**Background**

Wafer coaters put down a measured shot of photoresist on each wafer. The resist must pass a fine filter slowly, yet leave the nozzle quickly. Coater builders need a two-stage photoresist dispense pump with a built-in filter: one stage filters, the other meters the shot. It stands in the coater's chemical cabinet.

**Goals**

- Shots of 1 to 12 mL at up to 1.5 mL/s, set in steps of 10 µL or less, repeating within 0.05 mL, with suck-back afterwards.
- One full shot a minute, day and night, with no more than 0.4 mL/s through the filter.
- Delivery against 3.5 bar. A line shut by mistake must do no damage.
- Filter changed from above with the pump in place, and its air let out by hand.
- 300 pumps a year.

**Constraints**

- Floor space 400 x 160 mm; connections may reach 40 mm past the front edge. Height in use, including venting, 470 mm; the cabinet gives 600 mm for filter changes.
- Mass up to 15 kg, carried by one person.
- 15 to 40 °C. Resists up to 50 mPa s, PGMEA and NMP. The solvents burn, so the metalwork must be earthed.
- Leaks must run into the cabinet's drip tray, clear of motors and electronics.
- Filter: stacked-disc cartridge, 62 mm diameter, 121 mm long, with a 20 mm O-ring spigot.
- Supply and outlet for 3/8 inch tube, vent for 1/4 inch.
- The existing controller drives two stepper motors (24 V, 1.7 A a phase), supplies 12 V and reads sensors through a 25-pin D connector. It has no outputs for valves on the pump. A stop valve at the nozzle is part of the coater.
- The maker builds fluid equipment. It has machining, sheet-metal, welding and clean assembly, and buys castings, mouldings, forgings, printed parts, finishing and catalogue components.

## Design

## What a shot asks of the drive

A 12 mL shot at 1.5 mL/s takes 8 s. Filtering the next 12 mL at 0.4 mL/s takes 30 s. Stage one can draw from the bottle during the shot, so a cycle fits in a minute.

Three load cases matter: 3.5 bar in delivery, a shut line with the motor still driving, and the whole pump hanging from one handle.

## Keeping moving seals out of the resist

| Choice | Alternative | Why it loses |
|---|---|---|
| Piston moves a PTFE film through oil | Piston directly in resist | Resist dries on the seal, which then sheds particles |
| | Rod pushes the film | Over the free Ø83, 3.5 bar gives 5411 mm² x 0.35 = 1.9 kN, and the thin film carries pressure |
| Stages side by side | Stages stacked | About 151 mm for each drive and 262 mm for the filter and raised vent lever: 564 mm, over the 470 allowed |
| Ø36 piston, 16 mm stroke | Ø50 | 687 N at 3.5 bar, and 9.8 µL a motor step |
| | Ø25 | Needs 25 mm of stroke, a longer drive for force the motor can already give |
| Spring-loaded ball checks | Powered valves | The controller cannot drive them |
| Ball screw | Sliding screw | At about 40% efficiency it needs 0.28 N m, where the motor gives about 0.23 while turning, and it has backlash |

The Ø36 piston has 1018 mm², so 3.5 bar is 356 N; I rate the parts for 4 bar, 407 N. Full stroke moves 16.3 mL; using 15 mm leaves 15.3 mL clear of the stops. A 0.9° step on a 2 mm lead moves 5 µm, or 5.1 µL.

The ball screw takes about 0.354 N mm per newton plus 18 N mm of preload drag: 144 N mm at 3.5 bar. The motor stalls near (330 − 18) / 0.354 = 880 N, which is 8.6 bar. There is no relief valve, so everything wetted must bear that.

## A film that never carries the pressure

The film is flat PTFE foil, 0.25 thick, with oil on one side and resist on the other. Each dish is 4 deep and holds 9.8 mL against a half-stroke of 8.1 mL. That reserve also takes the oil's expansion: 18 mL x 25 K x 0.0007 = 0.32 mL.

A screwed retainer holds the film's rim, so the oil stays in when a head comes off. Channels in the lower dish lead to the fill and bleed plugs and the pressure transducer, even where the film lies on the metal. I estimate 5.4 MPa in the film at the stops, about half of PTFE's yield. Its life needs a test.

## Two stations, with the filter on the first

The stage axes are 216 apart and the flanges Ø127, 343 in all on a 352 deck. The filter bowl is welded to stage one's head, so it takes no floor of its own.

Stage one breathes through its front port. Drawing, it lifts the inlet ball of a PTFE valve block. Pushing, it lifts the outlet ball and sends resist by the rear port into the bowl. Filtrate leaves by the cap, passes a third check and enters the dispense head at a slant. The outlet is on top of the cone, where air gathers.

The narrowest bore in the tubing and block is 5 mm. At 50 mPa s and 1.5 mL/s it loses about 0.05 bar a metre.

Steel inside the plastic valves would be cut off from earth, so the three check springs and the block's outlet nipple and nut are PEEK. A spring has four coils of 1 mm wire, two of them working: 1300 x 1⁴ / (8 x 6³ x 2) = 0.38 N/mm. It holds a shut ball with 0.38 N, and a ball lifted by 2 mm with 1.1 N. The wire then bears 22 MPa, under half of PEEK's strength in shear.

The heads and cap are held by threaded rings. At 8.6 bar a head lifts with 5809 mm² x 0.86 = 5.0 kN, or 17 N per mm round the ring. On a 3 mm lip with a 7.7 mm arm that is 6 x 17 x 7.7 / 3² = 87 MPa, about a third of the yield of 6061-T6.

The vent on the cap is a spring-shut stem valve. Its lever rests past centre when raised, so it stays open without a hand on it.

## Holding the screw square under the deck

A 6 mm chassis plate carries everything. Four posts hang each motor plate. Posts alike within 0.02, on seats alike within 0.01 at each end, tilt the screw by 0.04 / 98 = 0.4 mrad at most. A back-to-back bearing pair takes the thrust, and a bronze shoe in the piston's slot takes the torque.

Four legs let the chassis stand on a bench without its box. The motors end 8 mm above the box's floor, and a slot at each end lets leaks out. The deck also has an open Ø33 hole. A lipped tray under it sheds drips at the front, away from the board.

## Making 300 a year

At this volume, bar and sheet need no dedicated tooling, and sealing faces can be cut in one chucking with their threads.

| Pieces | Material | Process and what it asks |
|---|---|---|
| Heads, bowl, cap, lower bodies, stubs, vent body | 316L | Turned and milled; resist side electropolished; straight threads with O-rings |
| Cylinders; pistons | 304; 303 | Turned; cylinder bore honed, with a run-out groove |
| Bearing housings, posts, rings | 6061-T6 | Turned; housings then milled; rings anodised against wear, then faced bare under the lip to earth them |
| Chassis and motor plates | 6061-T6 | Laser outline, milled seats; left bare, since anodising would insulate what they carry |
| Box, deck, brackets | 304 | Laser and bend; box corners welded |
| Board tray | 5052-H32 | Laser and bend; left bare likewise |
| Valve block and in-line check; inlet seat | PTFE; PFA | Milled or turned; threads stop on shoulders, O-rings seal |
| Outlet nipple and its nut; check springs | PEEK | Turned and milled; springs wound from 1 mm rod and heat-set |
| Diaphragms | PTFE | Cut from skived foil |
| Tubes | PFA | Formed warm, straight inside every nut |
| Vent lever | Acetal | Milled |

Bought: motors, couplings, ball screws, bearings, piston seals, sensors, transducers, cartridge, tube fittings, balls, O-rings, cable parts and screws. O-rings in resist are FFKM, because NMP attacks FKM; the static ones on the oil side are FKM.

## Oil first, box last

1. Build each oil unit on the bench and fill it under vacuum.
2. Lay the deck on the chassis plate; fit oil units and handles.
3. Add ball screws, bearings, posts, and motor plates with motors and sensors.
4. Fit tray, board and earth.
5. In clean conditions, set the heads and tighten their rings.
6. Fit cartridge, cap and vent, then the stubs (the heads' rings cannot pass the side ones), valves and tubes.
7. Leak test, then close the box.

## Check against the brief

| Target | Verdict |
|---|---|
| 1 to 12 mL | Met: 15.3 mL usable |
| 1.5 mL/s | Met: 2.0 mL/s at 60 rpm |
| 10 µL steps | Met: 5.1 µL |
| Repeat within 0.05 mL; suck-back | To be tested |
| One shot a minute, filter at 0.4 mL/s | Met: 38 s for filtering and shot; life of the film, the piston seals and the PEEK springs to be tested |
| 3.5 bar | Met by the drive: 144 N mm of the 230 or so that the motor gives while turning; the cartridge's own loss to be tested |
| Shut line | To be tested at 8.6 bar; only the heads' rings are worked out above |
| Filter change and venting | Met: cap and cartridge lift 111 mm, to 533 of the 600 mm with the lever up; spanners free the cap's elbow and the vent's drain line |
| Floor space | Met, leaving out the loose cable: 356 x 144 mm over the box's screw heads, of 400 x 160; the inlet reaches 29 mm past the front, or 39 of the 40 allowed once the supply tube's nut is on |
| Height 470 mm | Met: 390 mm, or 422 mm with the vent lever raised |
| 15 kg | Estimated 12.5 kg; to be weighed |
| Carrying | Met: hung from one handle the pump tilts and pulls it sideways; 123 N gives at most 123 x 62.5 / 2 / 78 = 49 MPa in each tapped foot, a quarter of the yield of 304 |
| 15 to 40 °C | Met for the oil: 0.32 mL of expansion in a 1.7 mL reserve; how hot motors and board get in the closed box at 40 °C is to be measured |
| Resist and solvents | Materials chosen for them; soak test to be done |
| Leaks | Drain slots and tray are there; spill test to be done |
| Earth | To be tested: the plastic valves hold no metal, the chassis plate with its earth screw and the board tray are bare, and the three threaded rings are bare where their lips bear on steel; contact from each metal part to the earth screw is to be measured |
| Cartridge, tubes | Met: Ø62 x 121 mm in a Ø72 bowl, with a Ø20 socket; 3/8 inch supply and outlet, 1/4 inch vent |
| Controller | Two 1.7 A motors, 12 V and a 25-pin D plug, as asked; its pin order is to be confirmed by the buyer |
| 300 a year | Bar and sheet need no dedicated tooling; machining and assembly hours still to be worked out |

Weak spots that I accept:

- The bowl holds over 0.2 L of resist round the cartridge.
- A ball screw does not lock itself. Without current, trapped pressure eases the piston back.
- A worn film or piston seal means exchanging the whole filled oil unit.
- The vent stem's O-ring does slide in resist, though only when venting.

One that I don't accept: a torn film lets oil into the resist, in stage two past the filter. A way to detect the tear, or a second film, must be worked out before release.

design.py (build123d, millimetres) builds the pieces and their assembly, and ends with product, the parts list, where each made piece names the folder of its shop programs. Its other words: bodies: what moves as one, the first standing still; joins: how the copies of a body hold; joints: a tree, each at 0 in the pose drawn; after: joints that move first; holds_by: the pair that keeps a setting, or hand, or load; stops: copies that meet at the end of a range; couples: gears, screws, belts and cables; followers: pushed along until they touch; springs: their two ends; cables: drawn only; order: each copy with the way it comes from, and how far; show: about six seconds of the product at work; comes_out: pulls right out; along: threaded on before the wire is fixed; in_place: wound, tied or threaded where it sits; yearly: how many are made in a year; spec: the ratings, loads, sizes and flows of such a product; drives: what moves each axis; tools: tool points with their payload; unit: two parts of one bought reducer or screw; harnesses: wires and cables with their ends, holds and runs, cut to length; fills: oil, gas, sand, potting or vacuum in a vessel, not drawn; tolerances: datums, sizes and fits that matter, by piece. Part 1 of 4:

FILE: design.py
"""Two-stage photoresist dispense pump: a filter stage and a dispense stage, each a diaphragm that a stepper moves through oil."""

from math import atan2, degrees, hypot, pi, radians, sqrt, tan

from build123d import *


# Threads, as (diameter, pitch)
M2_5, M3, M4, M5 = (2.5, 0.45), (3, 0.5), (4, 0.7), (5, 0.8)
CLEAR, CLOSE_M3 = {M2_5: 2.9, M3: 3.4, M4: 4.5, M5: 5.5}, 3.2
LOCK_THREAD = (8, 1)
PORT_THREAD = (10, 1)
VENT_THREAD = (12, 1)
GLAND_THREAD = (20, 1.5)
BOWL_THREAD = (80, 1.5)
BODY_THREAD = (108, 1.5)
FITTING_THREAD = (14.29, 1.27)  # 9/16-20, 3/8 inch compression end with two ferrules
NIPPLE_THREAD = (11.11, 1.27)  # 7/16-20, 1/4 inch compression end
PFA_THREAD = (15.88, 1.27)  # 5/8-20, 3/8 inch PFA fitting

# Box, deck and handles
BOX_W, BOX_D, BOX_H, BOX_T = 355.6, 139.7, 146, 1.2
END_GAP, SIDE_GAP, DECK_R = 0.5, 0.3, 2  # room for the box's folds and welds
DECK_W, DECK_D = BOX_W - 2 * (BOX_T + END_GAP), BOX_D - 2 * (BOX_T + SIDE_GAP)
DECK_T, CHASSIS_T = BOX_T, 6
CHASSIS_Z = BOX_H - DECK_T - CHASSIS_T
BOX_SCREW_X = 71.5
DRAIN_W, DRAIN_H = 16, 6  # through each of the floor's folds
CENTRE_HOLE_D, CENTRE_Y, CENTRE_SQUARE = 33, -25.4, 69.6
GLAND_AT = (-34, 55)
GLAND_H, GLAND_TAIL = 27, 9
LABEL_AT, LABEL_W, LABEL_D, LABEL_T = (9, 44), 40, 38, 0.2
EARTH_AT, LUG_T = (15, 50), 0.8
WASHER_D, WASHER_BORE, WASHER_T = 8, 4.3, 0.5  # DIN 6798 A, pressed flat
HANDLE_D, HANDLE_X, HANDLE_SPAN = 9.525, 163, 117
HANDLE_KNEE, HANDLE_H, HANDLE_LEAN, HANDLE_BEND = 35, 62.5, 15, 14.5
HANDLE_TAP, HANDLE_HOLE = 12, 10.3

# Lower bodies, diaphragms and clamp rings
STAGE_X = 108
POST_SQUARE = 98
FLANGE_D, FLANGE_T, NECK_D = 127, 3.2, 99.5
RING_D, RING_BORE, RING_Z, RING_H, RING_LIP = 114.3, 86, 155.5, 15, 3
SPIGOT_D, BODY_CIRCLE = 80, 91
LAND_Z, REGISTER_D, REGISTER_H = 160, 103, 2.5  # the seat of a diaphragm's retainer
RETAINER_T, RETAINER_BORE, RETAINER_CIRCLE, COUNTERSINK_D = 3, 86, 95, 5.9
SUNK_HEAD_D = 5.6  # ISO 10642 M2.5
DIAPHRAGM_D, DIAPHRAGM_T = 102, 0.25
BED_Z = LAND_Z - DIAPHRAGM_T
DISH_D, DISH_EDGE_R, DISH_FLOOR_D, DISH_FLOOR_R, DISH_H = 76, 35, 35, 110, 4  # 9.8 mL, and 83 across where its edge runs out
HEAD_SEAL, OIL_SEAL = (82, 2), (87, 1.5)  # O-rings, as (bore, cord)
RIM_GROOVE_W, RIM_GROOVE_H, OIL_GROOVE_W, OIL_GROOVE_H = 2.65, 1.55, 2, 1.15
HEAD_FLANGE_D, HEAD_FLANGE_TOP = 100, RING_Z + RING_H - RING_LIP - LAND_Z
OIL_PORT_R, OIL_HOLE_D, OIL_HOLE_MOUTH, FLOOR_CIRCLES = 31.5, 2, 2.8, (24, 35)
OIL_WAY_D, OIL_WAY_DEPTHS = 1.5, (5.5, 2.9)  # under the diaphragm, in the middle and at a port
BLEED_SINK, BLEED_SEAT_D, BLEED_CONE, BLEED_TIP_D, BLEED_NOSE_D = 1.5, 3.2, 120, 1.6, 6.5  # fill and bleed plugs
BLEED_BORE, BLEED_CROSS_D, BLEED_CROSS_Z, BLEED_AF, BLEED_HEX, BLEED_H = 3, 1.5, -10, 8, (2, 8), 16
HOSE_BORE, HOSE_BARB_D, HOSE_BARB_L = 5, 6, 4
BODY_TAP, CYLINDER_TAP, RETAINER_TAP, BOX_TAP, M3_TAP = 6.5, 8.5, 6, 8, 7  # depths of thread
FIT = 0.06  # play of a spigot in its register
POINT = 0.3  # length of a 118 degree drill's point, in diameters

BORE, STROKE = 36, 16
CYLINDER_D, CYLINDER_TOP, CYLINDER_FOOT = 44, 153.5, 8
RUN_OUT_D, RUN_OUT_W = BORE + 0.6, 1.3  # for the hone
CYLINDER_FLANGE, CYLINDER_FLANGE_D, CYLINDER_FLANGE_T, CYLINDER_CIRCLE = 46, 64, 5, 55
CYLINDER_SEAL, CYLINDER_SEAL_ROOT, CYLINDER_SEAL_Z = (41, 2), 40.8, 146
PISTON_D, PISTON_H, ROD_D, ROD_L = BORE - 0.3, 12, 28, 22
U_SEAL_ROOT, U_SEAL_H, U_SEAL_W, U_SEAL_DOWN = 30, 4, 4.5, 2
ENERGISER, ENERGISER_UP = (31.5, 1.5), 3.2  # the O-ring that spreads the U-seal's lips
WEAR_ROOT, WEAR_W, WEAR_DOWN = 33, 3, 7.6
BUSH_D, BUSH_PLAY, BUSH_HOLE = 31, 0.04, 5.2
DOG_D, DOG_L, GUIDE_PIN_L = 3.5, 2.6, 10  # ISO 4028 M5
SHOE_W, SHOE_T, SHOE_R, SHOE_CLEAR = 6, 2.8, 1.5, 0.15
SLOT_W, SLOT_L, SLOT_DEPTH = SHOE_W + 0.1, ROD_L - 0.5, 3.5
BREATHER_D = 2  # vents the ball screw's room
CROWN_Z = CYLINDER_TOP - STROKE / 2
CYLINDER_L = STROKE + PISTON_H + CYLINDER_FOOT
CYLINDER_Z = CYLINDER_TOP - CYLINDER_L
ROD_END_Z = CROWN_Z - PISTON_H - ROD_L
SCREW_D, LEAD = 8, 2  # the ball screw
NUT_D, NUT_L, NUT_FLANGE_D, NUT_FLANGE_W, NUT_FLANGE_T, NUT_SCREWS = 14, 16, 27, 18, 4, 21
NUT_ROOM_L = NUT_L - NUT_FLANGE_T + 0.5
SCREW_ROOM_D, SCREW_ROOM_L = SCREW_D + 1, NUT_ROOM_L + STROKE + 0.5
FLAG_T, FLAG_D, FLAG_BORE = 1, 28, 12.5
FLAG_R, FLAG_W, FLAG_DROP = 43, 6, 17.5
FLAG_Z = ROD_END_Z - NUT_FLANGE_T - FLAG_T
MOTOR_Z, MOTOR_L, MOTOR_W, MOTOR_BELL, MOTOR_TAP = 47, 38, 42.3, 9, 5
MOTOR_SQUARE, MOTOR_PILOT, SHAFT_D, SHAFT_L = 31, 22, 5, 12  # NEMA 17
MOTOR_PILOT_H, ROTOR_L, LEADS_UP = 2, 34, 5
MOTOR_SINK_D, MOTOR_SINK = 6.5, 3.5  # for the heads of the motor's screws
FLAT, SHAFT_FLAT_L = 0.5, 8  # under the set screws
PLATE_W, PLATE_T = 114, 7.5
PLATE_TOP = MOTOR_Z + PLATE_T
POST_D, POST_SINK, POST_TAP = 10, 1.5, 12
POST_L = CHASSIS_Z - PLATE_TOP + 2 * POST_SINK
LEG_AF, LEG_L, LEG_STUD, LEG_SHANK = 10, MOTOR_Z - BOX_T, 16, 3
COUPLING_Z, COUPLING_D, COUPLING_L, COUPLING_SCREW = 50, 19, 20, 3.5
SLITS, SLIT_PITCH, SLIT_W, COUPLING_RELIEF_D = 4, 1.4, 0.5, 7.5
BEARING_Z, BEARING_BORE, BEARING_D, BEARING_W = 75, 8, 22, 7  # 708A, two back to back
PAIR_W = 2 * BEARING_W
BEARING_TOP = BEARING_Z + PAIR_W
HOUSING_D, HOUSING_SHOULDER, KEY_HOLE_D = 40, 19.5, 8
HOUSING_W, HOUSING_SQUARE, HOUSING_FLANGE_T, HOUSING_PILOT, HOUSING_PILOT_H = 56, 47, 6, 32, 3
BEARING_CAP_T, BEARING_CAP_CIRCLE = 2, 31
BEARING_NIP = 0.6  # the outer rings stand proud, even those of the narrowest pair to ISO 492, so that the cap clamps them
LOCK_NUT_H = 4
SCREW_END_D, SCREW_DOWN, SCREW_UP = 6, 12.5, 57  # from the bearings' underside
COLLAR_D, COLLAR_T, COLLAR_AF, COLLAR_FLATS_L = 11.5, 8.5, 10, 7
RELIEF_D, RELIEF_W, SEAT_RELIEF_W, SCREW_FLAT_L = 6.5, 1.5, 1.6, 7
BRACKET_T, BRACKET_W, BRACKET_H, BRACKET_FOOT, BRACKET_SCREWS, BRACKET_EDGE = 3, 26, 22.5, 21, 14, 5
SENSOR_T, SENSOR_HOLES, SENSOR_UP = 7, 19, 17.5
SENSOR_W, SENSOR_H, SENSOR_FOOT_W, SENSOR_FOOT_H, SENSOR_SLOT_W, SENSOR_SLOT_H = 13.4, 18, 25.4, 7, 5, 9
TRANSDUCER_L, SET_SCREW_L = 30, 6
CLIP_AT, CLIP_REACH, CLIP_BORE, CLIP_T = (45, 34), 7, 2.8, 1

# Board and its tray
SPACER_L = 17
TRAY_W, TRAY_D, TRAY_T, TRAY_LIP, TRAY_BACK_W = 92, 82, 1.5, 10, 85
TRAY_Z = CHASSIS_Z - SPACER_L - TRAY_T
STANDOFF_D, STANDOFF_L, STANDOFF_TAP = 4.2, 10, 6
BOARD_W, BOARD_D, BOARD_T, BOARD_R = 80, 60, 1.6, 2
BOARD_HOLES = (70, 50)
BOARD_Z = TRAY_Z + TRAY_T - STANDOFF_L

# Filter tower
HEAD_D, HEAD_TOP, WELD_Z = 84, 203, 206
BOWL_D, BOWL_BORE, BOWL_FLOOR, BOWL_TOP, BOWL_THREAD_L = 78, 72, 196, 307, 10.5
WELD_RELIEF_D, WELD_RELIEF_W = 77, 0.9  # under the seam's lip
WELD_PILOT_D, WELD_PILOT_H = 75, 1  # centres the bowl, and melts into the seam
CAP_D, CAP_TOP, CAP_SPOT = 63.5, 331, 0.5
CAP_RING_D, CAP_RING_BORE, CAP_RING_Z, CAP_RING_H, CAP_RING_LIP = 88, CAP_D + 1, 298, 17, 4
CAP_FLANGE_T = CAP_RING_Z + CAP_RING_H - CAP_RING_LIP - BOWL_TOP
BOWL_MOUTH, BOWL_MOUTH_L, BOWL_TAPER_L = 68, 6, 4
CAP_SEAL, CAP_GROOVE_D, CAP_GROOVE_H = (69, 2.5), 74.4, 2  # a face seal
CAP_SPIGOT, CAP_PLAY = 5.5, 0.2  # too short to jam when cocked
SOCKET_D, SOCKET_H, CARTRIDGE_SEAL, CARTRIDGE_SEAL_UP, CARTRIDGE_L = 20, 11.5, (17, 2), 6, 121
DISC_D, DISC_T, DISCS, DISC_PITCH, FIRST_DISC, PORE_D = 62, 3.4, 20, 4.5, 10, 2.2
CORE_D, CORE_BORE, CORE_FLOOR, CORE_SPIGOT_L, CORE_GROOVE_W = 24, 10, 6, 12, 2.7
SIDE_PORT_Z, FRONT_PORT, REAR_PORT = 184.5, -20, 28
FEED_HOLE_R, WELL_D, WELL_PAST = 24, 7, 1.5  # upright holes that meet the side ports' passages
VENT_PASSAGE = 4

# Dispense head
CONE_TOP_D, CONE_TOP, CONE_ANGLE = 36.4, 184.5, 30
SLANT_TURN, SLANT_Z, SLANT_SEAT = 165, 163, 25.3  # the port's axis meets the head's at SLANT_Z
OUTLET_TURN = 45

# Stubs, steel fittings and tubes
TUBE_D, TUBE_WALL, TUBE_BEND, ARCH_BEND, FEED_BEND = 9.525, 1.6, 30, 56, 70
PASSAGE = 6
PORT_SEAL, PORT_MOUTH_D, PORT_MOUTH, PORT_THREAD_L, PORT_TAP, PORT_DEPTH = (8.5, 1.5), 10.9, 2, 7.5, 9, 10.5
PORT_LEAD_D = 11.5  # the O-ring's lead-in
STUB_D, STUB_COLLAR, STUB_SHOULDER, STUB_FLATS, SPOT_D = 13.5, 2, 8.5, 11, 15
SIDE_SEAT = 41.2
PORT_STUB_L, LONG_STUB_L, CAP_STUB_L = 31.3, 54, 26
ELBOW_REACH, ELBOW_SHORT, UNION_REACH = 30.5, 27, 22.5  # from the middle to a nut's outer end
TUBE_IN, NOSE_IN, STEEL_NUT_L, STEEL_NUT_AF = 16.8, 7.5, 14.3, 17.46  # tube and body end so far inside the nut
TUBE_SOCKET, MOUTH_D, MOUTH_L, FERRULE_IN, FERRULE_OUT, STEEL_NUT_LIP = 9.6, 12, 3.5, 3, 1.5, 3.2
FORGING_W, FORGING_T, FORGING_L, FITTING_BORE = 16, 14.3, 12, 7.1
FORGING_PAD, FORGING_BOSS_D, FORGING_BOSS_L, FITTING_NECK = 15, 14, 10, 12.4

# Check valves
BLOCK_H, BLOCK_W, BLOCK_L, BLOCK_EDGE = 31.75, 25.4, 57, 0.4
BLOCK_TURN, BLOCK_UP = 18, 56.5
RISER_KNEE_Z, RISER_BEND, RISER_TOWARD = 215, 12.5, 218
RETURN_OUT, RETURN_UP = 30.5, 14  # the return tube's corners, from the block's nose and from the rear elbow's
CONNECTOR_THREAD, CONNECTOR_IN, CONNECTOR_OUT = (13.16, 1.337), 8.5, 27  # G1/4
CONNECTOR_CORE, CONNECTOR_TAP, CONNECTOR_HOLE, FOOT_BORE = 11.8, 9, 11.1, 5
CONNECTOR_SEAL, CONNECTOR_GROOVE_D, CONNECTOR_GROOVE_H = (13, 1.5), 17, 1.15
PFA_SOCKET, PFA_NUT_IN, PFA_NUT_L = 8, 8, 18
PFA_NECK, PFA_CORE, PFA_RELIEF, PFA_PILOT, PFA_NUT_HOLE = 14, 14.6, 2, 2, 9.8
GRIPPER_D, GRIPPER_L, GRIPPER_BITE, NUT_CONE = 12.9, 2.5, 0.2, 9  # the 45 degree cone in a nut has its apex so far from the nose
PLUG_L, PLUG_RELIEF, PLUG_THREAD_L, PLUG_TAP, PLUG_CORE_L = 11, 1.3, 5.8, 7.3, 8
PLUG_SEAL, PLUG_SEAL_D, PLUG_SEAL_W = (11.5, 1.5), 13.9, 2.1  # the O-ring passes the thread's core untouched
NIPPLE_OUT, NIPPLE_COLLAR_L, NIPPLE_COLLAR_D = 13.5, 3.5, 20
HOOK_SLOTS, HOOK_SLOT_W, HOOK_SLOT_DEPTH = 4, 4, 1.8  # for a 16-20 hook spanner, DIN 1810 A
OUTLET_NUT_L, OUTLET_NUT_AF = 13, 22
INLET_L, INLET_FLANGE_T, INLET_HEX_L, INLET_AF = 26, 3, 8, 20.6
BALL_D, BALL_LIFT, CHECK_BORE, CHECK_ROOM_D, SEAT_D = 9.525, 2, 5.5, 12, 10
CHECK_SPRING_D, CHECK_WIRE, CHECK_SPRING_L, SPRING_RECESS = 7, 1, 8, 4.5
CHECK_COILS, CHECK_FREE, SPRING_SEAT_D = 4, 9, CHECK_SPRING_D + 0.5
BALL_OVER_SEAT = BALL_D / sqrt(2) - SEAT_D / 2
SPRING_OVER_SEAT = BALL_OVER_SEAT + sqrt(BALL_D**2 - (CHECK_SPRING_D - 2 * CHECK_WIRE) ** 2) / 2
CHECK_ROOM_L = SPRING_OVER_SEAT + CHECK_SPRING_L - SPRING_RECESS
INLINE_R, INLINE_Z, INLINE_LEAN = 126.5, 288, 18  # from the dispense head's axis, in the plane of its slanted port
INLINE_D, INLINE_HALF, INLINE_NOSE, INLINE_SEAT, INLINE_FLATS = 25.4, 25.5, 10.5, 1.5, 23
CHECK_NUT_L, CHECK_NUT_D, CHECK_NUT_AF, CHECK_NUT_HEX_L = 19.5, 22.4, 24, 7.5
FLUTES, FLUTE_D, FLUTE_DEPTH = 12, 4, 0.8

# Vent valve, from the top of the cap
VENT_R, VENT_PORT_TURN, VENT_PORT_H, VENT_REACH = 21, 40, 16, 21.5
VENT_SQUARE, VENT_BODY_H, VENT_NECK_H, VENT_TOP = 14, 23, 45, 48
BONNET_AF, PANEL_NUT_T = 15, 3
STUD_SHANK, STUD_THREAD, STUD_GROOVE, STUD_L = 9, (-6, 5), (-12.5, -10.5), 13.5  # the body's foot
STUD_TAP, STUD_CORE_L, STUD_LEAD_D, STUD_ROOM = 7.5, 9, 7.8, STUD_L + VENT_THREAD[1] / 2  # its port in the cap
NIPPLE_L, NIPPLE_NECK, NIPPLE_NECK_D = VENT_REACH - VENT_SQUARE / 2, 4, 9.2
NIPPLE_SOCKET_D, NIPPLE_SOCKET, NIPPLE_MOUTH_D, NIPPLE_MOUTH = 6.4, 8, 8.2, 2.5  # for 1/4 inch tube and its ferrule
VENT_BORE, VENT_BORE_Z, VENT_ROOM_D, VENT_ORIFICE, VENT_SEAT_H = 7, 19, 6.8, 2.5, 11
VENT_SEAT_D, TIP_NOSE_D = 3, 1.5
VENT_RELIEF_D, VENT_RELIEF = 10.5, 2
BONNET_SKIRT, BONNET_RELIEF_D, BONNET_HOLE = 14, 12.2, 4.7
STEM_D, STEM_FOOT_D, STEM_LAND, TIP_D, TIP_L, TIP_OUT = 4.5, 5.6, (20, 26), 4, 4.5, 0.5
BARB_D, BARB_L, BARB_BACK, BARB_GROOVE_D, BARB_GROOVE_W = 4.2, 1.2, 0.2, 4.3, 1.3  # keeps the tip in the stem
STEM_SEAL, STEM_GROOVE_D, STEM_GROOVE_W = (4.5, 1.5), 4.55, 2
STEM_GROOVE = [(sum(STEM_LAND) + k * STEM_GROOVE_W) / 2 for k in (-1, 1)]
VENT_SPRING_D, VENT_WIRE, VENT_COILS, VENT_FREE = 6.5, 0.9, 12, 28.5
VENT_SPRING_L = VENT_NECK_H - STEM_LAND[1]
PIVOT_H, PIVOT_D, VENT_LIFT = 54, 2, 2
LEVER_L, LEVER_W, LEVER_WAIST_W, LEVER_TIP_W, LEVER_HUB, LEVER_WAIST, LEVER_BACK = 35, 8, 6.5, 10.5, 6, 17, 4.5
LEVER_GAP = 1  # under the lowered lever; the lengths that set it stray by 0.5 in all
LEVER_SOLE, LEVER_HEEL, CAM_R = PIVOT_H - VENT_TOP - LEVER_GAP, PIVOT_H - VENT_TOP + VENT_LIFT, 1
CAM_LIFT = hypot(LEVER_HEEL - CAM_R, LEVER_SOLE - CAM_R) + CAM_R - (PIVOT_H - VENT_TOP)
FORK_W, FORK_STOP, LEVER_HOLE = STEM_D + 0.2, STEM_D / 2 + 0.05, PIVOT_D + 0.1
STEM_ROOM_L, STEM_ROOM_DOWN = 8, 2.5
THUMB_R, THUMB_L, THUMB_SLOPE = 10, 19, 10

# Cable and plug
CABLE_D = 11.5
STRIP_DOWN = 38  # the cores part so far under the chassis plate
PLUG_AT, PLUG_LEAN = (110, 76, 178), 16
PLUG_W, PLUG_T, PLUG_HOLES, PLUG_HOLE_D = 53.04, 12.55, 47.04, 3.05  # D-sub 25, IEC 60807-3
SHELL_W, SHELL_T, SHELL_L, SHELL_R, SHELL_FLANK, SHELL_WALL = 38.96, 8.36, 5.9, 2.6, 80, 0.4  # inside the shell, to the same standard
PINS, PIN_D, PIN_PITCH, PIN_ROWS = (13, 12), 1, 2.76, 2.84
HOOD_W, HOOD_T, HOOD_L, HOOD_SHOULDER, HOOD_NECK, HOOD_EAR = 43, 16, 44.5, 23, 17, 7
HOOD_SCREWS, HOOD_SCREW_UP, HOOD_BAND_W, HOOD_BAND_UP = 23.5, 27, 8, 11.5
HOOD_SEAM, HOOD_LIP_W, HOOD_LIP_T, HOOD_LIP_H, PLUG_FLANGE_T = 0.4, 30, 2.5, 1.5, 1
BOOT_D, BOOT_IN, BOOT_OUT = 14, 8, 24
TIE_W, TIE_T, TIE_SPAN, PLUG_TIE_SPAN, PLUG_TIE_UP = 4.8, 1.2, 12, 13.5, 51.5

BASE = (Align.CENTER, Align.CENTER, Align.MIN)
TOP = (Align.CENTER, Align.CENTER, Align.MAX)
UP, DOWN = Vector(0, 0, 1), Vector(0, 0, -1)
FLIP = Rot(180, 0, 0)


def lift(z):
    return Pos(0, 0, z)


def turn(angle):
    return Rot(0, 0, angle)


def outward(angle, rise=0):
    """Points z away from the upright axis: so many degrees round from +x, and so many above level."""
    return turn(angle) * Rot(0, 90 - rise, 0)


def spot(place, z=0):
    return (place * lift(z)).position


def way(place):
    return place.z_axis.direction


def crossing(place, plane):
    """Where a place's z axis meets a plane."""
    return plane.intersect(place.z_axis)


def square(side):
    return GridLocations(side, side, 2, 2).local_locations


def circle(d, count, start=0):
    return PolarLocations(d / 2, count, start).local_locations


# Places. The two drives are alike, each with its +x toward the middle.
FILTER, DISPENSE = Pos(-STAGE_X, 0, 0), Pos(STAGE_X, 0, 0)
STAGES = [FILTER, DISPENSE * turn(180)]
POSTS = [s * p for s in STAGES for p in square(POST_SQUARE)]
BODY_SCREWS = circle(BODY_CIRCLE, 4, 45)
RETAINER_SCREWS = circle(RETAINER_CIRCLE, 8, 22.5)
FLOOR_HOLES = [*circle(FLOOR_CIRCLES[0], 4, 22.5), *circle(FLOOR_CIRCLES[1], 4, 67.5)]
CYLINDER_SCREWS = circle(CYLINDER_CIRCLE, 4, 45)
BEARING_CAP_SCREWS = circle(BEARING_CAP_CIRCLE, 3, 30)
NUT_SCREW_PLACES = circle(NUT_SCREWS, 2)
BRACKET = Pos(-SENSOR_T / 2, FLAG_R, 0) * turn(180)
BRACKET_HOLES = [Pos(BRACKET_FOOT - BRACKET_EDGE, k * BRACKET_SCREWS / 2, 0) for k in (-1, 1)]
BRACKET_SCREW_PLACES = [BRACKET * p for p in BRACKET_HOLES]
SENSOR = BRACKET * lift(PLATE_TOP + SENSOR_UP)
SENSOR_SCREWS = [Pos(-SENSOR_T, k * SENSOR_HOLES / 2, 0) * outward(180) for k in (-1, 1)]
MOTOR_LEADS = Pos(MOTOR_W / 2 + 2, 0, LEADS_UP - MOTOR_L)
WIRE_CLIP = Pos(*CLIP_AT, PLATE_TOP)
OIL_PORTS = TRANSDUCER, FILL_PLUG, BLEED_PLUG = [turn(a) * Pos(OIL_PORT_R, 0, CHASSIS_Z) * FLIP for a in (0, 180, 270)]
OIL_WAYS = [[Vector(k * p.position.X, k * p.position.Y, BED_Z - BOX_H - depth) for k, depth in enumerate(OIL_WAY_DEPTHS)] for p in OIL_PORTS]
GUIDE_PIN = lift(CYLINDER_FOOT / 2) * outward(-90)
GUIDE_SHOE = GUIDE_PIN * lift(ROD_D / 2 - SLOT_DEPTH + SHOE_CLEAR)
BREATHER = lift(SLOT_L - SLOT_W / 2 - PISTON_H - ROD_L) * outward(-90)
SET_SCREWS = [lift(z) * outward(-90) for z in (COUPLING_SCREW, COUPLING_L - COUPLING_SCREW)]
KEY_HOLE = lift(COUPLING_Z - PLATE_TOP) * SET_SCREWS[1]  # the key's way through the bearing housing
SPACERS = [Pos(0, CENTRE_Y, 0) * p for p in square(CENTRE_SQUARE)]
STANDOFFS = GridLocations(*BOARD_HOLES, 2, 2).local_locations
HANDLES = [turn(a) * Pos(HANDLE_X, 0, 0) for a in (180, 0)]
HANDLE_FEET = [Pos(0, k * HANDLE_SPAN / 2, 0) for k in (-1, 1)]
HANDLE_SCREWS = [handle * foot for handle in HANDLES for foot in HANDLE_FEET]
BOX_SIDES = [turn(a) * Pos(0, BOX_T - BOX_D / 2, 0) * Rot(90, 0, 0) for a in (0, 180)]
BOX_SCREWS = [Pos(k * BOX_SCREW_X, 0, CHASSIS_T / 2) * outward(a) for a in (-90, 90) for k in (-1, 1)]

# Ports: z points out of the seat.
SIDE_PORTS = {angle: lift(SIDE_PORT_Z - LAND_Z) * outward(angle) * lift(SIDE_SEAT) for angle in (FRONT_PORT, REAR_PORT)}
SIDE_PASSAGES = {FRONT_PORT: SIDE_SEAT, REAR_PORT: SIDE_SEAT - FEED_HOLE_R}
FEED_HOLE = turn(REAR_PORT) * Pos(FEED_HOLE_R, 0, BOWL_FLOOR - LAND_Z)
CAP_OUTLET, CAP_VENT = lift(CAP_TOP - CAP_SPOT - BOWL_TOP), Pos(0, VENT_R, CAP_TOP - BOWL_TOP)
SLANT_PORT = lift(SLANT_Z - LAND_Z) * outward(0, CONE_ANGLE) * lift(SLANT_SEAT)
FRONT, REAR = (FILTER * lift(LAND_Z) * p for p in SIDE_PORTS.values())
CAP_PORT = FILTER * lift(BOWL_TOP) * CAP_OUTLET
SLANT = DISPENSE * lift(LAND_Z) * turn(SLANT_TURN) * SLANT_PORT
OUTLET = DISPENSE * lift(CONE_TOP)
VENT = FILTER * Pos(0, VENT_R, CAP_TOP)
VENT_SIDE = lift(VENT_PORT_H) * outward(0) * lift(VENT_SQUARE / 2)
VENT_NIPPLE = VENT * turn(VENT_PORT_TURN) * VENT_SIDE
THUMB = Pos(0, -LEVER_L, LEVER_BACK - 0.6) * Rot(90 - THUMB_SLOPE, 0, 0) * Pos(0, THUMB_R, 0)  # the axis of the lever's hollow
BONNET = VENT * lift(VENT_NECK_H) * turn(VENT_PORT_TURN)

# The in-line valve has z along the flow. The cap's elbow points at its axis, so that one bend joins them.
INLINE = DISPENSE * turn(SLANT_TURN) * Pos(INLINE_R, 0, INLINE_Z) * outward(180, INLINE_LEAN - 90)
CAP_ELBOW_Z = CAP_TOP - CAP_SPOT + CAP_STUB_L + ELBOW_REACH - TUBE_IN
ARCH_CORNER = crossing(INLINE, Plane.XY.offset(CAP_ELBOW_Z))

# Elbows have their legs along +x and +z. A tube end is the nose of a fitting, with z toward the tube.
FRONT_ELBOW = Pos(spot(FRONT, LONG_STUB_L + ELBOW_REACH - TUBE_IN)) * turn(FRONT_PORT + 180)
REAR_ELBOW = Pos(spot(REAR, PORT_STUB_L + ELBOW_REACH - TUBE_IN)) * turn(REAR_PORT + 180)
CAP_ELBOW = FILTER * lift(CAP_ELBOW_Z) * turn(degrees(atan2(ARCH_CORNER.Y, ARCH_CORNER.X + STAGE_X))) * FLIP
OUTLET_ELBOW = OUTLET * lift(PORT_STUB_L + ELBOW_REACH - TUBE_IN) * turn(OUTLET_TURN) * FLIP
UNION = SLANT * lift(PORT_STUB_L + UNION_REACH - TUBE_IN)
STEEL_ENDS = [leg * lift(reach - NOSE_IN) for leg, reach in (
    (FRONT_ELBOW * outward(0), ELBOW_REACH), (FRONT_ELBOW, ELBOW_SHORT),
    (REAR_ELBOW * outward(0), ELBOW_REACH), (REAR_ELBOW, ELBOW_SHORT),
    (CAP_ELBOW, ELBOW_REACH), (CAP_ELBOW * outward(0), ELBOW_REACH),
    (UNION * FLIP, UNION_REACH), (UNION, UNION_REACH), (OUTLET_ELBOW, ELBOW_REACH))]

# Valves have z along the flow; the block's x is up.
RISER_KNEE = Pos(FRONT_ELBOW.position.X, FRONT_ELBOW.position.Y, RISER_KNEE_Z) * turn(RISER_TOWARD) * Rot(0, RISER_BEND, 0) * turn(BLOCK_TURN - RISER_TOWARD)
BLOCK = RISER_KNEE * lift(BLOCK_UP) * outward(90) * turn(180)
BLOCK_FOOT = outward(180) * lift(BLOCK_H / 2)
FLUTE_PLACES = circle(CHECK_NUT_D + FLUTE_D - 2 * FLUTE_DEPTH, FLUTES, 15)
SEATS = [BLOCK * lift(PLUG_L - BLOCK_L / 2), BLOCK * lift(BLOCK_L / 2 - PLUG_L - CHECK_ROOM_L), INLINE * lift(INLINE_SEAT)]
PLUGS = [SEATS[0] * FLIP, SEATS[1] * lift(CHECK_ROOM_L), SEATS[2] * FLIP]
PFA_ENDS = [BLOCK * BLOCK_FOOT * lift(CONNECTOR_OUT), BLOCK * lift(BLOCK_L / 2 + NIPPLE_OUT), INLINE * FLIP * lift(INLINE_HALF), INLINE * lift(INLINE_HALF)]

# Corners of the tubes' centre lines, from socket to socket
STEEL_SOCKET = TUBE_IN - NOSE_IN
RISER_PATH = [spot(STEEL_ENDS[1], -STEEL_SOCKET), RISER_KNEE.position, spot(PFA_ENDS[0], -PFA_SOCKET)]
RETURN_PATH = [spot(PFA_ENDS[1], -PFA_SOCKET), spot(PFA_ENDS[1], RETURN_OUT), spot(STEEL_ENDS[3], RETURN_UP), spot(STEEL_ENDS[3], -STEEL_SOCKET)]
ARCH_PATH = [spot(STEEL_ENDS[5], -STEEL_SOCKET), ARCH_CORNER, spot(PFA_ENDS[2], -PFA_SOCKET)]
FEED_PATH = [spot(PFA_ENDS[3], -PFA_SOCKET), crossing(INLINE, Plane(SLANT * outward(0))), spot(STEEL_ENDS[7], -STEEL_SOCKET)]

# The cable lies in a coil of a turn and a half. Each tie takes two strands, which cross in it: z is along them, x from the first to the second.
PLUG = Pos(PLUG_AT) * Rot(0, -PLUG_LEAN, 0)
TIES = [Location(Plane(at, x_dir=across, z_dir=along)) for at, across, along in (((-14, 64, 228), (1, 2, -0.1), (1, 0, 10)), ((53, 67, 284.5), (-0.1, 4, -1), (10, 0, -1)))]
PLUG_TIE = Location(Plane(spot(PLUG, PLUG_TIE_UP), x_dir=(1, 2, -0.1), z_dir=(1, 0, 10)))
COIL_BELLY = [(66, 63, 199), (35, 66, 190), (5, 68, 201)]
STRIP = Vector(*GLAND_AT, CHASSIS_Z - STRIP_DOWN)
EARTH_LOOP = [STRIP + step for step in ((3, 1, -13), (12, 1, -15), (18, -1, 4))]  # slack, so that the earth is the last core to pull tight


# Features that several pieces share

def profile(*corners):
    """Half section of a round piece, from its (radius, z) corners; a third number rounds the corner."""
    with BuildSketch(Plane.XZ) as section:
        Polygon(*[corner[:2] for corner in corners], align=None)
        for r, z, *rounded in corners:
            if rounded:
                fillet(section.vertices().sort_by_distance((r, z))[0], *rounded)
    return section.sketch


def sleeve(d, bore, z0, z1):
    with BuildPart() as part:
        revolve(profile((bore / 2, z0), (d / 2, z0), (d / 2, z1), (bore / 2, z1)), Axis.Z)
    return part.part


def hexagon(af, z0, z1):
    """A hexagon with its corners chamfered at both ends."""
    r, corner = af / 2 - 0.2, af / sqrt(3) + 0.1
    drop = (corner - r) * tan(radians(30))
    with BuildPart() as part:
        with BuildSketch(Plane.XY.offset(z0)):
            RegularPolygon(af / 2, 6, major_radius=False)
        extrude(amount=z1 - z0)
        revolve(profile((0, z0), (r, z0), (corner, z0 + drop), (corner, z1 - drop), (r, z1), (0, z1)), Axis.Z, mode=Mode.INTERSECT)
    return part.part


def drilling(d, depth):
    """A blind hole down from z = 0, with the drill's point."""
    with BuildPart() as part:
        revolve(profile((0, 0), (d / 2, 0), (d / 2, -depth), (0, -depth - POINT * d)), Axis.Z)
    return part.part


def tapping(thread, depth):
    """A blind thread down from z = 0, drilled three pitches deeper."""
    d, pitch = thread
    with BuildPart() as part:
        Cylinder(d / 2, depth, align=TOP)
        add(drilling(d - pitch, depth + 3 * pitch))
    return part.part


def port(sink=0):
    """A straight-thread port down from z = 0, with an O-ring's seat in its mouth; sink makes that seat so much longer."""
    d, pitch = PORT_THREAD
    with BuildPart() as part:
        Cone(0, PORT_LEAD_D / 2, PORT_LEAD_D / 2 / tan(radians(30)), align=TOP)
        Cylinder(PORT_MOUTH_D / 2, sink + PORT_MOUTH, align=TOP)
        Cylinder(d / 2, sink + PORT_TAP, align=TOP)
        Cylinder((d - pitch) / 2, sink + PORT_DEPTH, align=TOP)
    return part.part


def port_end():
    """Corners of the end that screws into a port, from the axis to the shoulder at z = 0."""
    r, root, tip = PORT_THREAD[0] / 2, PORT_SEAL[0] / 2, 0.5 - PORT_DEPTH
    return [(0, tip), (root, tip), (root, -PORT_THREAD_L), (r, r - root - PORT_THREAD_L), (r, -PORT_MOUTH), (root, -PORT_MOUTH), (root, 0)]


def tube_socket(depth):
    """A tube's socket down from z = 0, with the ferrule's cone."""
    with BuildPart() as part:
        revolve(profile((0, 0), (MOUTH_D / 2, 0), (TUBE_SOCKET / 2, -MOUTH_L), (TUBE_SOCKET / 2, -depth), (0, -depth)), Axis.Z)
    return part.part


def ridges(thread, z0, turns):
    """Corners of an open thread's crests, upward from z0."""
    d, pitch = thread
    root = d / 2 - 0.54 * pitch
    return [(r, z0 + (k + f) * pitch) for k in range(turns) for r, f in ((root, 0.125), (d / 2, 0.44), (d / 2, 0.56), (root, 0.875))]


def dish():
    """The hollow on either side of a diaphragm, up from z = 0. The film rolls onto its edge, and can lie in it without yielding."""
    r = RETAINER_BORE / 2
    with BuildPart() as part:
        revolve(profile((0, -1), (r, -1), (r, 0), (DISH_D / 2, 0, DISH_EDGE_R), (DISH_FLOOR_D / 2, DISH_H, DISH_FLOOR_R), (0, DISH_H)), Axis.Z)
    return part.part


def head_foot():
    """Corners of a head's spigot and flange. It seats on the retainer only: the dish takes its underside just clear of the film.

    The O-ring lies in a step of the spigot, and the retainer's bore backs it against the pressure."""
    r, spigot, step = HEAD_FLANGE_D / 2, RETAINER_BORE / 2 - FIT, RETAINER_BORE / 2 - RIM_GROOVE_W
    return [(0, 0), (step - 0.2, 0), (step, 0.2), (step, RIM_GROOVE_H), (spigot, RIM_GROOVE_H), (spigot, RETAINER_T),
            (r - 0.3, RETAINER_T), (r, RETAINER_T + 0.3), (r, HEAD_FLANGE_TOP - 0.5), (r - 0.5, HEAD_FLANGE_TOP)]


def ball_seat():
    """A 90 degree seat down from z = 0."""
    with BuildPart() as part:
        revolve(profile((0, 0), (SEAT_D / 2, 0), (0, -SEAT_D / 2)), Axis.Z)
    return part.part


def ball_room():
    """The room of ball and spring, up from the seat's face at z = 0."""
    with BuildPart() as part:
        Cylinder(CHECK_ROOM_D / 2, CHECK_ROOM_L, align=BASE)
        Cylinder(SPRING_SEAT_D / 2, CHECK_ROOM_L + SPRING_RECESS, align=BASE)
    return part.part


def plug_port():
    """The threaded hole of a check valve's plug, down from z = 0. The plug's O-ring seals in the plain bore under the thread, however the PTFE settles."""
    crest, core, bore = PFA_THREAD[0] / 2, PFA_CORE / 2, PLUG_SEAL_D / 2
    with BuildPart() as part:
        revolve(profile((0, 0), (crest, 0), (crest, -PLUG_TAP), (core, -PLUG_TAP), (core, -PLUG_CORE_L),
                        (bore, -PLUG_CORE_L - (core - bore) / tan(radians(30))), (bore, -PLUG_L), (0, -PLUG_L)), Axis.Z)
    return part.part


def pfa_nut_bore(length):
    """The inside of a nut on a plastic nose, which ends at z = 0. Its cone closes the gripper."""
    crest, core, hole, last, top = PFA_THREAD[0] / 2, PFA_CORE / 2, PFA_NUT_HOLE / 2, FERRULE_OUT - PFA_RELIEF, length - PFA_NUT_IN
    with BuildPart() as part:
        revolve(profile((0, -PFA_NUT_IN), (crest, -PFA_NUT_IN), (crest, last), (core, last), (core, NUT_CONE - core), (hole, NUT_CONE - hole), (hole, top), (0, top)), Axis.Z)
    return part.part


def pfa_nose(z):
    """Corners of a plastic nose that ends at z, from its thread to the axis."""
    return [(PFA_THREAD[0] / 2, z - PFA_PILOT - 1), (PFA_NECK / 2, z - PFA_PILOT), (PFA_NECK / 2, z), (0, z)]


def bent(corners, radius, d, wall=None):
    """Rod or tube along a line with rounded corners."""
    with BuildPart() as part:
        with BuildLine() as path:
            FilletPolyline(*corners, radius=radius)
        with BuildSketch(Plane(corners[0], z_dir=Vector(corners[1]) - Vector(corners[0]))):
            Circle(d / 2)
            if wall:
                Circle(d / 2 - wall, mode=Mode.SUBTRACT)
        sweep(path=path.wire())
    return part.part


def folded(plane, corners, t):
    """Section of a sheet whose outer face runs anticlockwise through the corners; the inside radius is t."""
    with BuildSketch(plane) as section:
        with BuildLine():
            FilletPolyline(*corners, radius=2 * t)
            offset(amount=t, side=Side.LEFT)
        make_face()
    return section.sketch


# Box and deck

def make_box():
    """Floor and end walls in one strip. A leak runs out at either end, 8 under the motors, into the drip tray of the coater's cabinet."""
    x = BOX_W / 2
    with BuildPart() as part:
        extrude(folded(Plane.XZ, [(-x, BOX_H), (-x, 0), (x, 0), (x, BOX_H)], BOX_T), BOX_D / 2 - BOX_T, both=True)
        with GridLocations(BOX_W, 0, 2, 1):
            Box(2 * DRAIN_H, DRAIN_W, 2 * DRAIN_H, mode=Mode.SUBTRACT)
    return part.part


def make_box_side():
    """The front or back wall, with y upward from the floor."""
    with BuildPart() as part:
        with BuildSketch() as outline:
            Rectangle(BOX_W, BOX_H, align=(Align.CENTER, Align.MIN))
            fillet(outline.vertices().group_by(Axis.Y)[0], 2 * BOX_T)
        extrude(amount=BOX_T)
        with Locations((0, CHASSIS_Z + CHASSIS_T / 2)), GridLocations(2 * BOX_SCREW_X, 0, 2, 1):
            Hole(CLEAR[M4] / 2)
    return part.part


def deck_outline():
    with BuildSketch() as outline:
        RectangleRounded(DECK_W, DECK_D, DECK_R)
        with Locations(*STAGES):
            Circle(SPIGOT_D / 2, mode=Mode.SUBTRACT)
        with Locations(*[s * p for s in STAGES for p in BODY_SCREWS]):
            Circle(CLEAR[M4] / 2, mode=Mode.SUBTRACT)
        with Locations(*POSTS, *SPACERS, *HANDLE_SCREWS):
            Circle(CLEAR[M5] / 2, mode=Mode.SUBTRACT)
        with Locations((0, CENTRE_Y)):
            Circle(CENTRE_HOLE_D / 2, mode=Mode.SUBTRACT)
        with Locations(GLAND_AT):
            Circle(GLAND_THREAD[0] / 2, mode=Mode.SUBTRACT)
    return outline.sketch


def make_deck():
    with BuildPart() as part:
        extrude(deck_outline(), DECK_T)
        with Locations(*STAGES):
            Hole(SPIGOT_D / 2 + 0.25)
        with Locations(GLAND_AT):
            Hole(GLAND_THREAD[0] / 2 + 0.25)
        with Locations(*HANDLE_SCREWS):  # the handles stand on the chassis plate
            Hole(HANDLE_HOLE / 2)
    return part.part


def make_chassis_plate():
    with BuildPart() as part:
        extrude(deck_outline(), CHASSIS_T)
        with Locations(*POSTS):
            Hole(POST_D / 2, POST_SINK)
        with Locations(EARTH_AT):
            Hole(M4[0] / 2)
        with Locations(*[p * lift(DECK_D / 2) for p in BOX_SCREWS]):
            add(tapping(M4, BOX_TAP), mode=Mode.SUBTRACT)
    return part.part


def handle_path():
    out = (HANDLE_H - HANDLE_KNEE) * tan(radians(HANDLE_LEAN))
    leg = [(0, 0), (0, HANDLE_KNEE), (out, HANDLE_H)]
    return [Vector(x, -HANDLE_SPAN / 2, z) for x, z in leg] + [Vector(x, HANDLE_SPAN / 2, z) for x, z in leg[::-1]]

def make_handle():
    with BuildPart() as part:
        add(bent(handle_path(), HANDLE_BEND, HANDLE_D))
        with Locations(*[foot * FLIP for foot in HANDLE_FEET]):
            add(tapping(M5, HANDLE_TAP), mode=Mode.SUBTRACT)
    return part.part


def make_board_tray():
    """The board hangs under it on blind standoffs. What drips through the deck's open hole runs off at the front wall, away from the wiring."""
    x = TRAY_W / 2
    with BuildPart() as part:
        extrude(folded(Plane.XZ, [(-x, TRAY_LIP), (-x, 0), (x, 0), (x, TRAY_LIP)], TRAY_T), TRAY_D / 2, both=True)
        extrude(folded(Plane.YZ, [(0, 0), (x, 0), (x, TRAY_LIP)], TRAY_T), TRAY_BACK_W / 2, both=True)
        with Locations(*square(CENTRE_SQUARE)):
            Hole(CLEAR[M5] / 2)
        with Locations(*STANDOFFS):
            Hole(STANDOFF_D / 2)
    return part.part


def make_tray_spacer():
    with BuildPart() as part:
        Cylinder(POST_D / 2, SPACER_L, align=BASE)
        chamfer(part.edges().filter_by(GeomType.CIRCLE), 0.4)
        Hole(M5[0] / 2)
    return part.part


def make_wiring_board():
    with BuildPart() as part:
        with BuildSketch():
            RectangleRounded(BOARD_W, BOARD_D, BOARD_R)
        extrude(amount=BOARD_T)
        with Locations(*STANDOFFS):
            Hole(CLOSE_M3 / 2)
    return part.part


# Hydraulic stage and its drive

def oil_holes():
    """Where the ports and the cylinder's holes open into a lower body's dish."""
    floor = lift(BED_Z - BOX_H) * FLIP * dish()
    return [Pos(floor.find_intersection_points(Axis((p.position.X, p.position.Y, 0), UP))[0][0]) for p in (*OIL_PORTS, Pos(), *FLOOR_HOLES)]


def oil_way(start, end):
    """A round-bottomed channel whose floor runs from start to end."""
    with BuildPart() as part:
        with BuildSketch(Plane(start, x_dir=UP.cross(end - start), z_dir=end - start)), Locations((0, 2 * OIL_WAY_D)):
            SlotOverall(4 * OIL_WAY_D, OIL_WAY_D, rotation=90)
        extrude(amount=(end - start).length)
    return part.part


def make_lower_body():
    """z = 0 lies on the deck. The dish is pierced in twelve places, and narrow channels rise from its middle to the ports: air and oil reach them even where the film lies on it."""
    under, roof, bed, rim, start = (z - BOX_H for z in (CHASSIS_Z, CYLINDER_TOP, BED_Z, LAND_Z + REGISTER_H, RING_Z))
    pocket, spigot, crest = CYLINDER_D / 2, (SPIGOT_D - FIT) / 2, BODY_THREAD[0] / 2
    inner, outer = ((sum(OIL_SEAL) + k * OIL_GROOVE_W) / 2 for k in (-1, 1))
    with BuildPart() as part:
        revolve(profile(
            (0, roof), (pocket, roof), (pocket, under + 1.5), (pocket + 0.6, under), (spigot - 0.5, under), (spigot, under + 0.5), (spigot, 0),
            (FLANGE_D / 2, 0), (FLANGE_D / 2, FLANGE_T, 2.5), (NECK_D / 2, FLANGE_T), (NECK_D / 2, start), (crest, start), (crest, rim - 1), (crest - 1, rim),
            (REGISTER_D / 2, rim), (REGISTER_D / 2, bed), (outer, bed), (outer, bed - OIL_GROOVE_H), (inner, bed - OIL_GROOVE_H), (inner, bed), (0, bed)), Axis.Z)
        with Locations(lift(bed) * FLIP):
            add(dish(), mode=Mode.SUBTRACT)
        with Locations(*oil_holes()):
            Hole(OIL_HOLE_D / 2)
            Cone(0, OIL_HOLE_MOUTH, OIL_HOLE_MOUTH, mode=Mode.SUBTRACT)
        add([oil_way(*ends) for ends in OIL_WAYS], mode=Mode.SUBTRACT)
        with Locations(lift(-BOX_H) * TRANSDUCER):
            add(port(), mode=Mode.SUBTRACT)
        with Locations(lift(-BOX_H)), Locations(FILL_PLUG, BLEED_PLUG):
            add(port(BLEED_SINK), mode=Mode.SUBTRACT)
            with Locations(lift(-BLEED_SINK - PORT_DEPTH)):
                CounterSinkHole(OIL_HOLE_D / 2, BLEED_SEAT_D / 2, counter_sink_angle=BLEED_CONE)
        with Locations(*[p * FLIP for p in BODY_SCREWS]):
            add(tapping(M4, BODY_TAP), mode=Mode.SUBTRACT)
        with Locations(*[p * lift(under) * FLIP for p in CYLINDER_SCREWS]):
            add(tapping(M4, CYLINDER_TAP), mode=Mode.SUBTRACT)
        with Locations(*[lift(bed) * p for p in RETAINER_SCREWS]):
            add(tapping(M2_5, RETAINER_TAP), mode=Mode.SUBTRACT)
    return part.part


def make_diaphragm():
    """Flat foil, which bulges 3.4 at 0.09 bar at either stop of the piston. Its surface then bears 5.4 MPa and 0.9%, bending included; PTFE yields at 10 MPa."""
    with BuildPart() as part:
        Cylinder(DIAPHRAGM_D / 2, DIAPHRAGM_T, align=BASE)
        with Locations(*RETAINER_SCREWS):
            Hole(CLEAR[M2_5] / 2)
    return part.part


def make_diaphragm_retainer():
    """It bears on the diaphragm's rim alone, 8 wide, and its screws pass through the film. It keeps the oil in while the head is off, and centres the head."""
    r, bore = REGISTER_D / 2 - FIT, RETAINER_BORE / 2
    with BuildPart() as part:
        revolve(profile((bore, 0.2), (bore + 0.2, 0), (r - 0.5, 0), (r, 0.5), (r, RETAINER_T), (bore + 0.4, RETAINER_T), (bore, RETAINER_T - 0.4)), Axis.Z)
        with Locations(*[lift(RETAINER_T) * p for p in RETAINER_SCREWS]):
            CounterSinkHole(CLEAR[M2_5] / 2, COUNTERSINK_D / 2, counter_sink_angle=90)
    return part.part


def knurled_ring(d, h, lip, bore, thread):
    r, crest, seat = d / 2, thread[0] / 2, h - lip
    with BuildPart() as part:
        revolve(profile((crest, 0), (r - 0.6, 0), (r, 0.6), (r, h - 0.6), (r - 0.6, h), (bore / 2 + 0.4, h), (bore / 2, h - 0.4), (bore / 2, seat),
                        (crest + 0.25, seat), (crest + 0.25, seat - 2 * thread[1]), (crest, seat - 2 * thread[1])), Axis.Z)
    return part.part


def make_clamp_ring():
    return knurled_ring(RING_D, RING_H, RING_LIP, RING_BORE, BODY_THREAD)


def make_cylinder():
    r, spigot, groove = CYLINDER_D / 2, (CYLINDER_D - FIT) / 2, CYLINDER_SEAL_ROOT / 2
    seat, seal = CHASSIS_Z - CYLINDER_Z, CYLINDER_SEAL_Z - CYLINDER_Z
    low, high = seal - RIM_GROOVE_W / 2, seal + RIM_GROOVE_W / 2
    top = CYLINDER_L - 0.3  # clear of the pocket's roof, so that the flange bears
    with BuildPart() as part:
        revolve(profile(
            (BUSH_D / 2, 0), (r - 0.5, 0), (r, 0.5), (r, seat - CYLINDER_FLANGE_T), (CYLINDER_FLANGE_D / 2, seat - CYLINDER_FLANGE_T), (CYLINDER_FLANGE_D / 2, seat),
            (spigot, seat), (spigot, low), (groove, low), (groove, high), (spigot, high), (spigot, top - 0.8), (spigot - 0.8, top),
            (BORE / 2 + 0.5, top), (BORE / 2, top - 1.5), (BORE / 2, CYLINDER_FOOT), (BUSH_D / 2, CYLINDER_FOOT)), Axis.Z)
        with Locations(lift(CYLINDER_FOOT)):
            Cylinder(RUN_OUT_D / 2, RUN_OUT_W, align=BASE, mode=Mode.SUBTRACT)
        Box(CYLINDER_FLANGE, CYLINDER_FLANGE, CYLINDER_L, align=BASE, mode=Mode.INTERSECT)  # flats pass the transducer's hexagon, however it is turned
        with Locations(*CYLINDER_SCREWS):
            Hole(CLEAR[M4] / 2)
        with Locations(GUIDE_PIN):
            Cylinder(M5[0] / 2, r + 1, align=BASE, mode=Mode.SUBTRACT)
    return part.part


def make_guide_bush():
    """It slides in on retaining compound, so that its bore keeps its size; the guide pin passes through it."""
    r = (BUSH_D - BUSH_PLAY) / 2
    with BuildPart() as part:
        revolve(profile((ROD_D / 2, 0), (r, 0), (r, CYLINDER_FOOT - 0.8), (r - 0.3, CYLINDER_FOOT - 0.5), (ROD_D / 2, CYLINDER_FOOT - 0.5)), Axis.Z)
        with Locations(GUIDE_PIN):
            Cylinder(BUSH_HOLE / 2, r + 1, align=BASE, mode=Mode.SUBTRACT)
    return part.part


def make_piston():
    """z = 0 is the crown."""
    r, rod, end = PISTON_D / 2, (ROD_D - FIT) / 2, -PISTON_H - ROD_L
    grooves = [corner for root, down, w in ((U_SEAL_ROOT, U_SEAL_DOWN, U_SEAL_W), (WEAR_ROOT, WEAR_DOWN, WEAR_W))
               for corner in ((r, -down), (root / 2, -down), (root / 2, -down - w), (r, -down - w))]
    with BuildPart() as part:
        revolve(profile((0, 0), (r - 0.5, 0), (r, -0.5), *grooves, (r, 0.4 - PISTON_H), (r - 0.4, -PISTON_H),
                        (rod, -PISTON_H), (rod, end + 0.5), (rod - 0.5, end), (0, end)), Axis.Z)
        with Locations(lift(end) * FLIP):
            Hole(NUT_D / 2, NUT_ROOM_L)
            add(drilling(SCREW_ROOM_D, SCREW_ROOM_L), mode=Mode.SUBTRACT)
            with Locations(*NUT_SCREW_PLACES):
                add(tapping(M3, M3_TAP), mode=Mode.SUBTRACT)
        with BuildSketch(Plane.XZ.offset(ROD_D / 2 - SLOT_DEPTH)):  # the guide shoe's slot
            with Locations((0, end)):
                RectangleRounded(SLOT_W, 2 * SLOT_L, SHOE_R)
        extrude(amount=SLOT_DEPTH, mode=Mode.SUBTRACT)
        with Locations(BREATHER):
            Cylinder(BREATHER_D / 2, ROD_D / 2, align=BASE, mode=Mode.SUBTRACT)
    return part.part


def make_guide_shoe():
    """It sits on the guide pin's dog and slides in the piston's greased slot, where it takes the screw's torque at 4 MPa or less."""
    with BuildPart() as part:
        with BuildSketch():
            RectangleRounded(SHOE_W, SHOE_W, SHOE_R)
        extrude(amount=SHOE_T)
        Hole(DOG_D / 2)
    return part.part


def make_bearing_housing():
    """z = 0 lies on the motor plate."""
    r, pilot, seat, top = HOUSING_D / 2, (HOUSING_PILOT - FIT) / 2, BEARING_Z - PLATE_TOP, BEARING_TOP - BEARING_NIP - PLATE_TOP
    room, corner = COUPLING_D / 2 + 2.5, 38
    with BuildPart() as part:
        revolve(profile(
            (room, -HOUSING_PILOT_H), (pilot - 0.5, -HOUSING_PILOT_H), (pilot, 0.5 - HOUSING_PILOT_H), (pilot, 0),
            (corner, 0), (corner, HOUSING_FLANGE_T), (r, HOUSING_FLANGE_T), (r, top - 0.5), (r - 0.5, top),
            (BEARING_D / 2 + 0.4, top), (BEARING_D / 2, top - 0.4), (BEARING_D / 2, seat), (HOUSING_SHOULDER / 2, seat), (HOUSING_SHOULDER / 2, seat - 3), (room, seat - 3)), Axis.Z)
        Box(HOUSING_W, HOUSING_W, 4 * top, mode=Mode.INTERSECT)
        with Locations(*square(HOUSING_SQUARE)):
            Hole(M4[0] / 2)
        with Locations(*[lift(top) * p for p in BEARING_CAP_SCREWS]):
            add(tapping(M3, M3_TAP), mode=Mode.SUBTRACT)
        with Locations(KEY_HOLE):
            Cylinder(KEY_HOLE_D / 2, r + 1, align=BASE, mode=Mode.SUBTRACT)
    return part.part
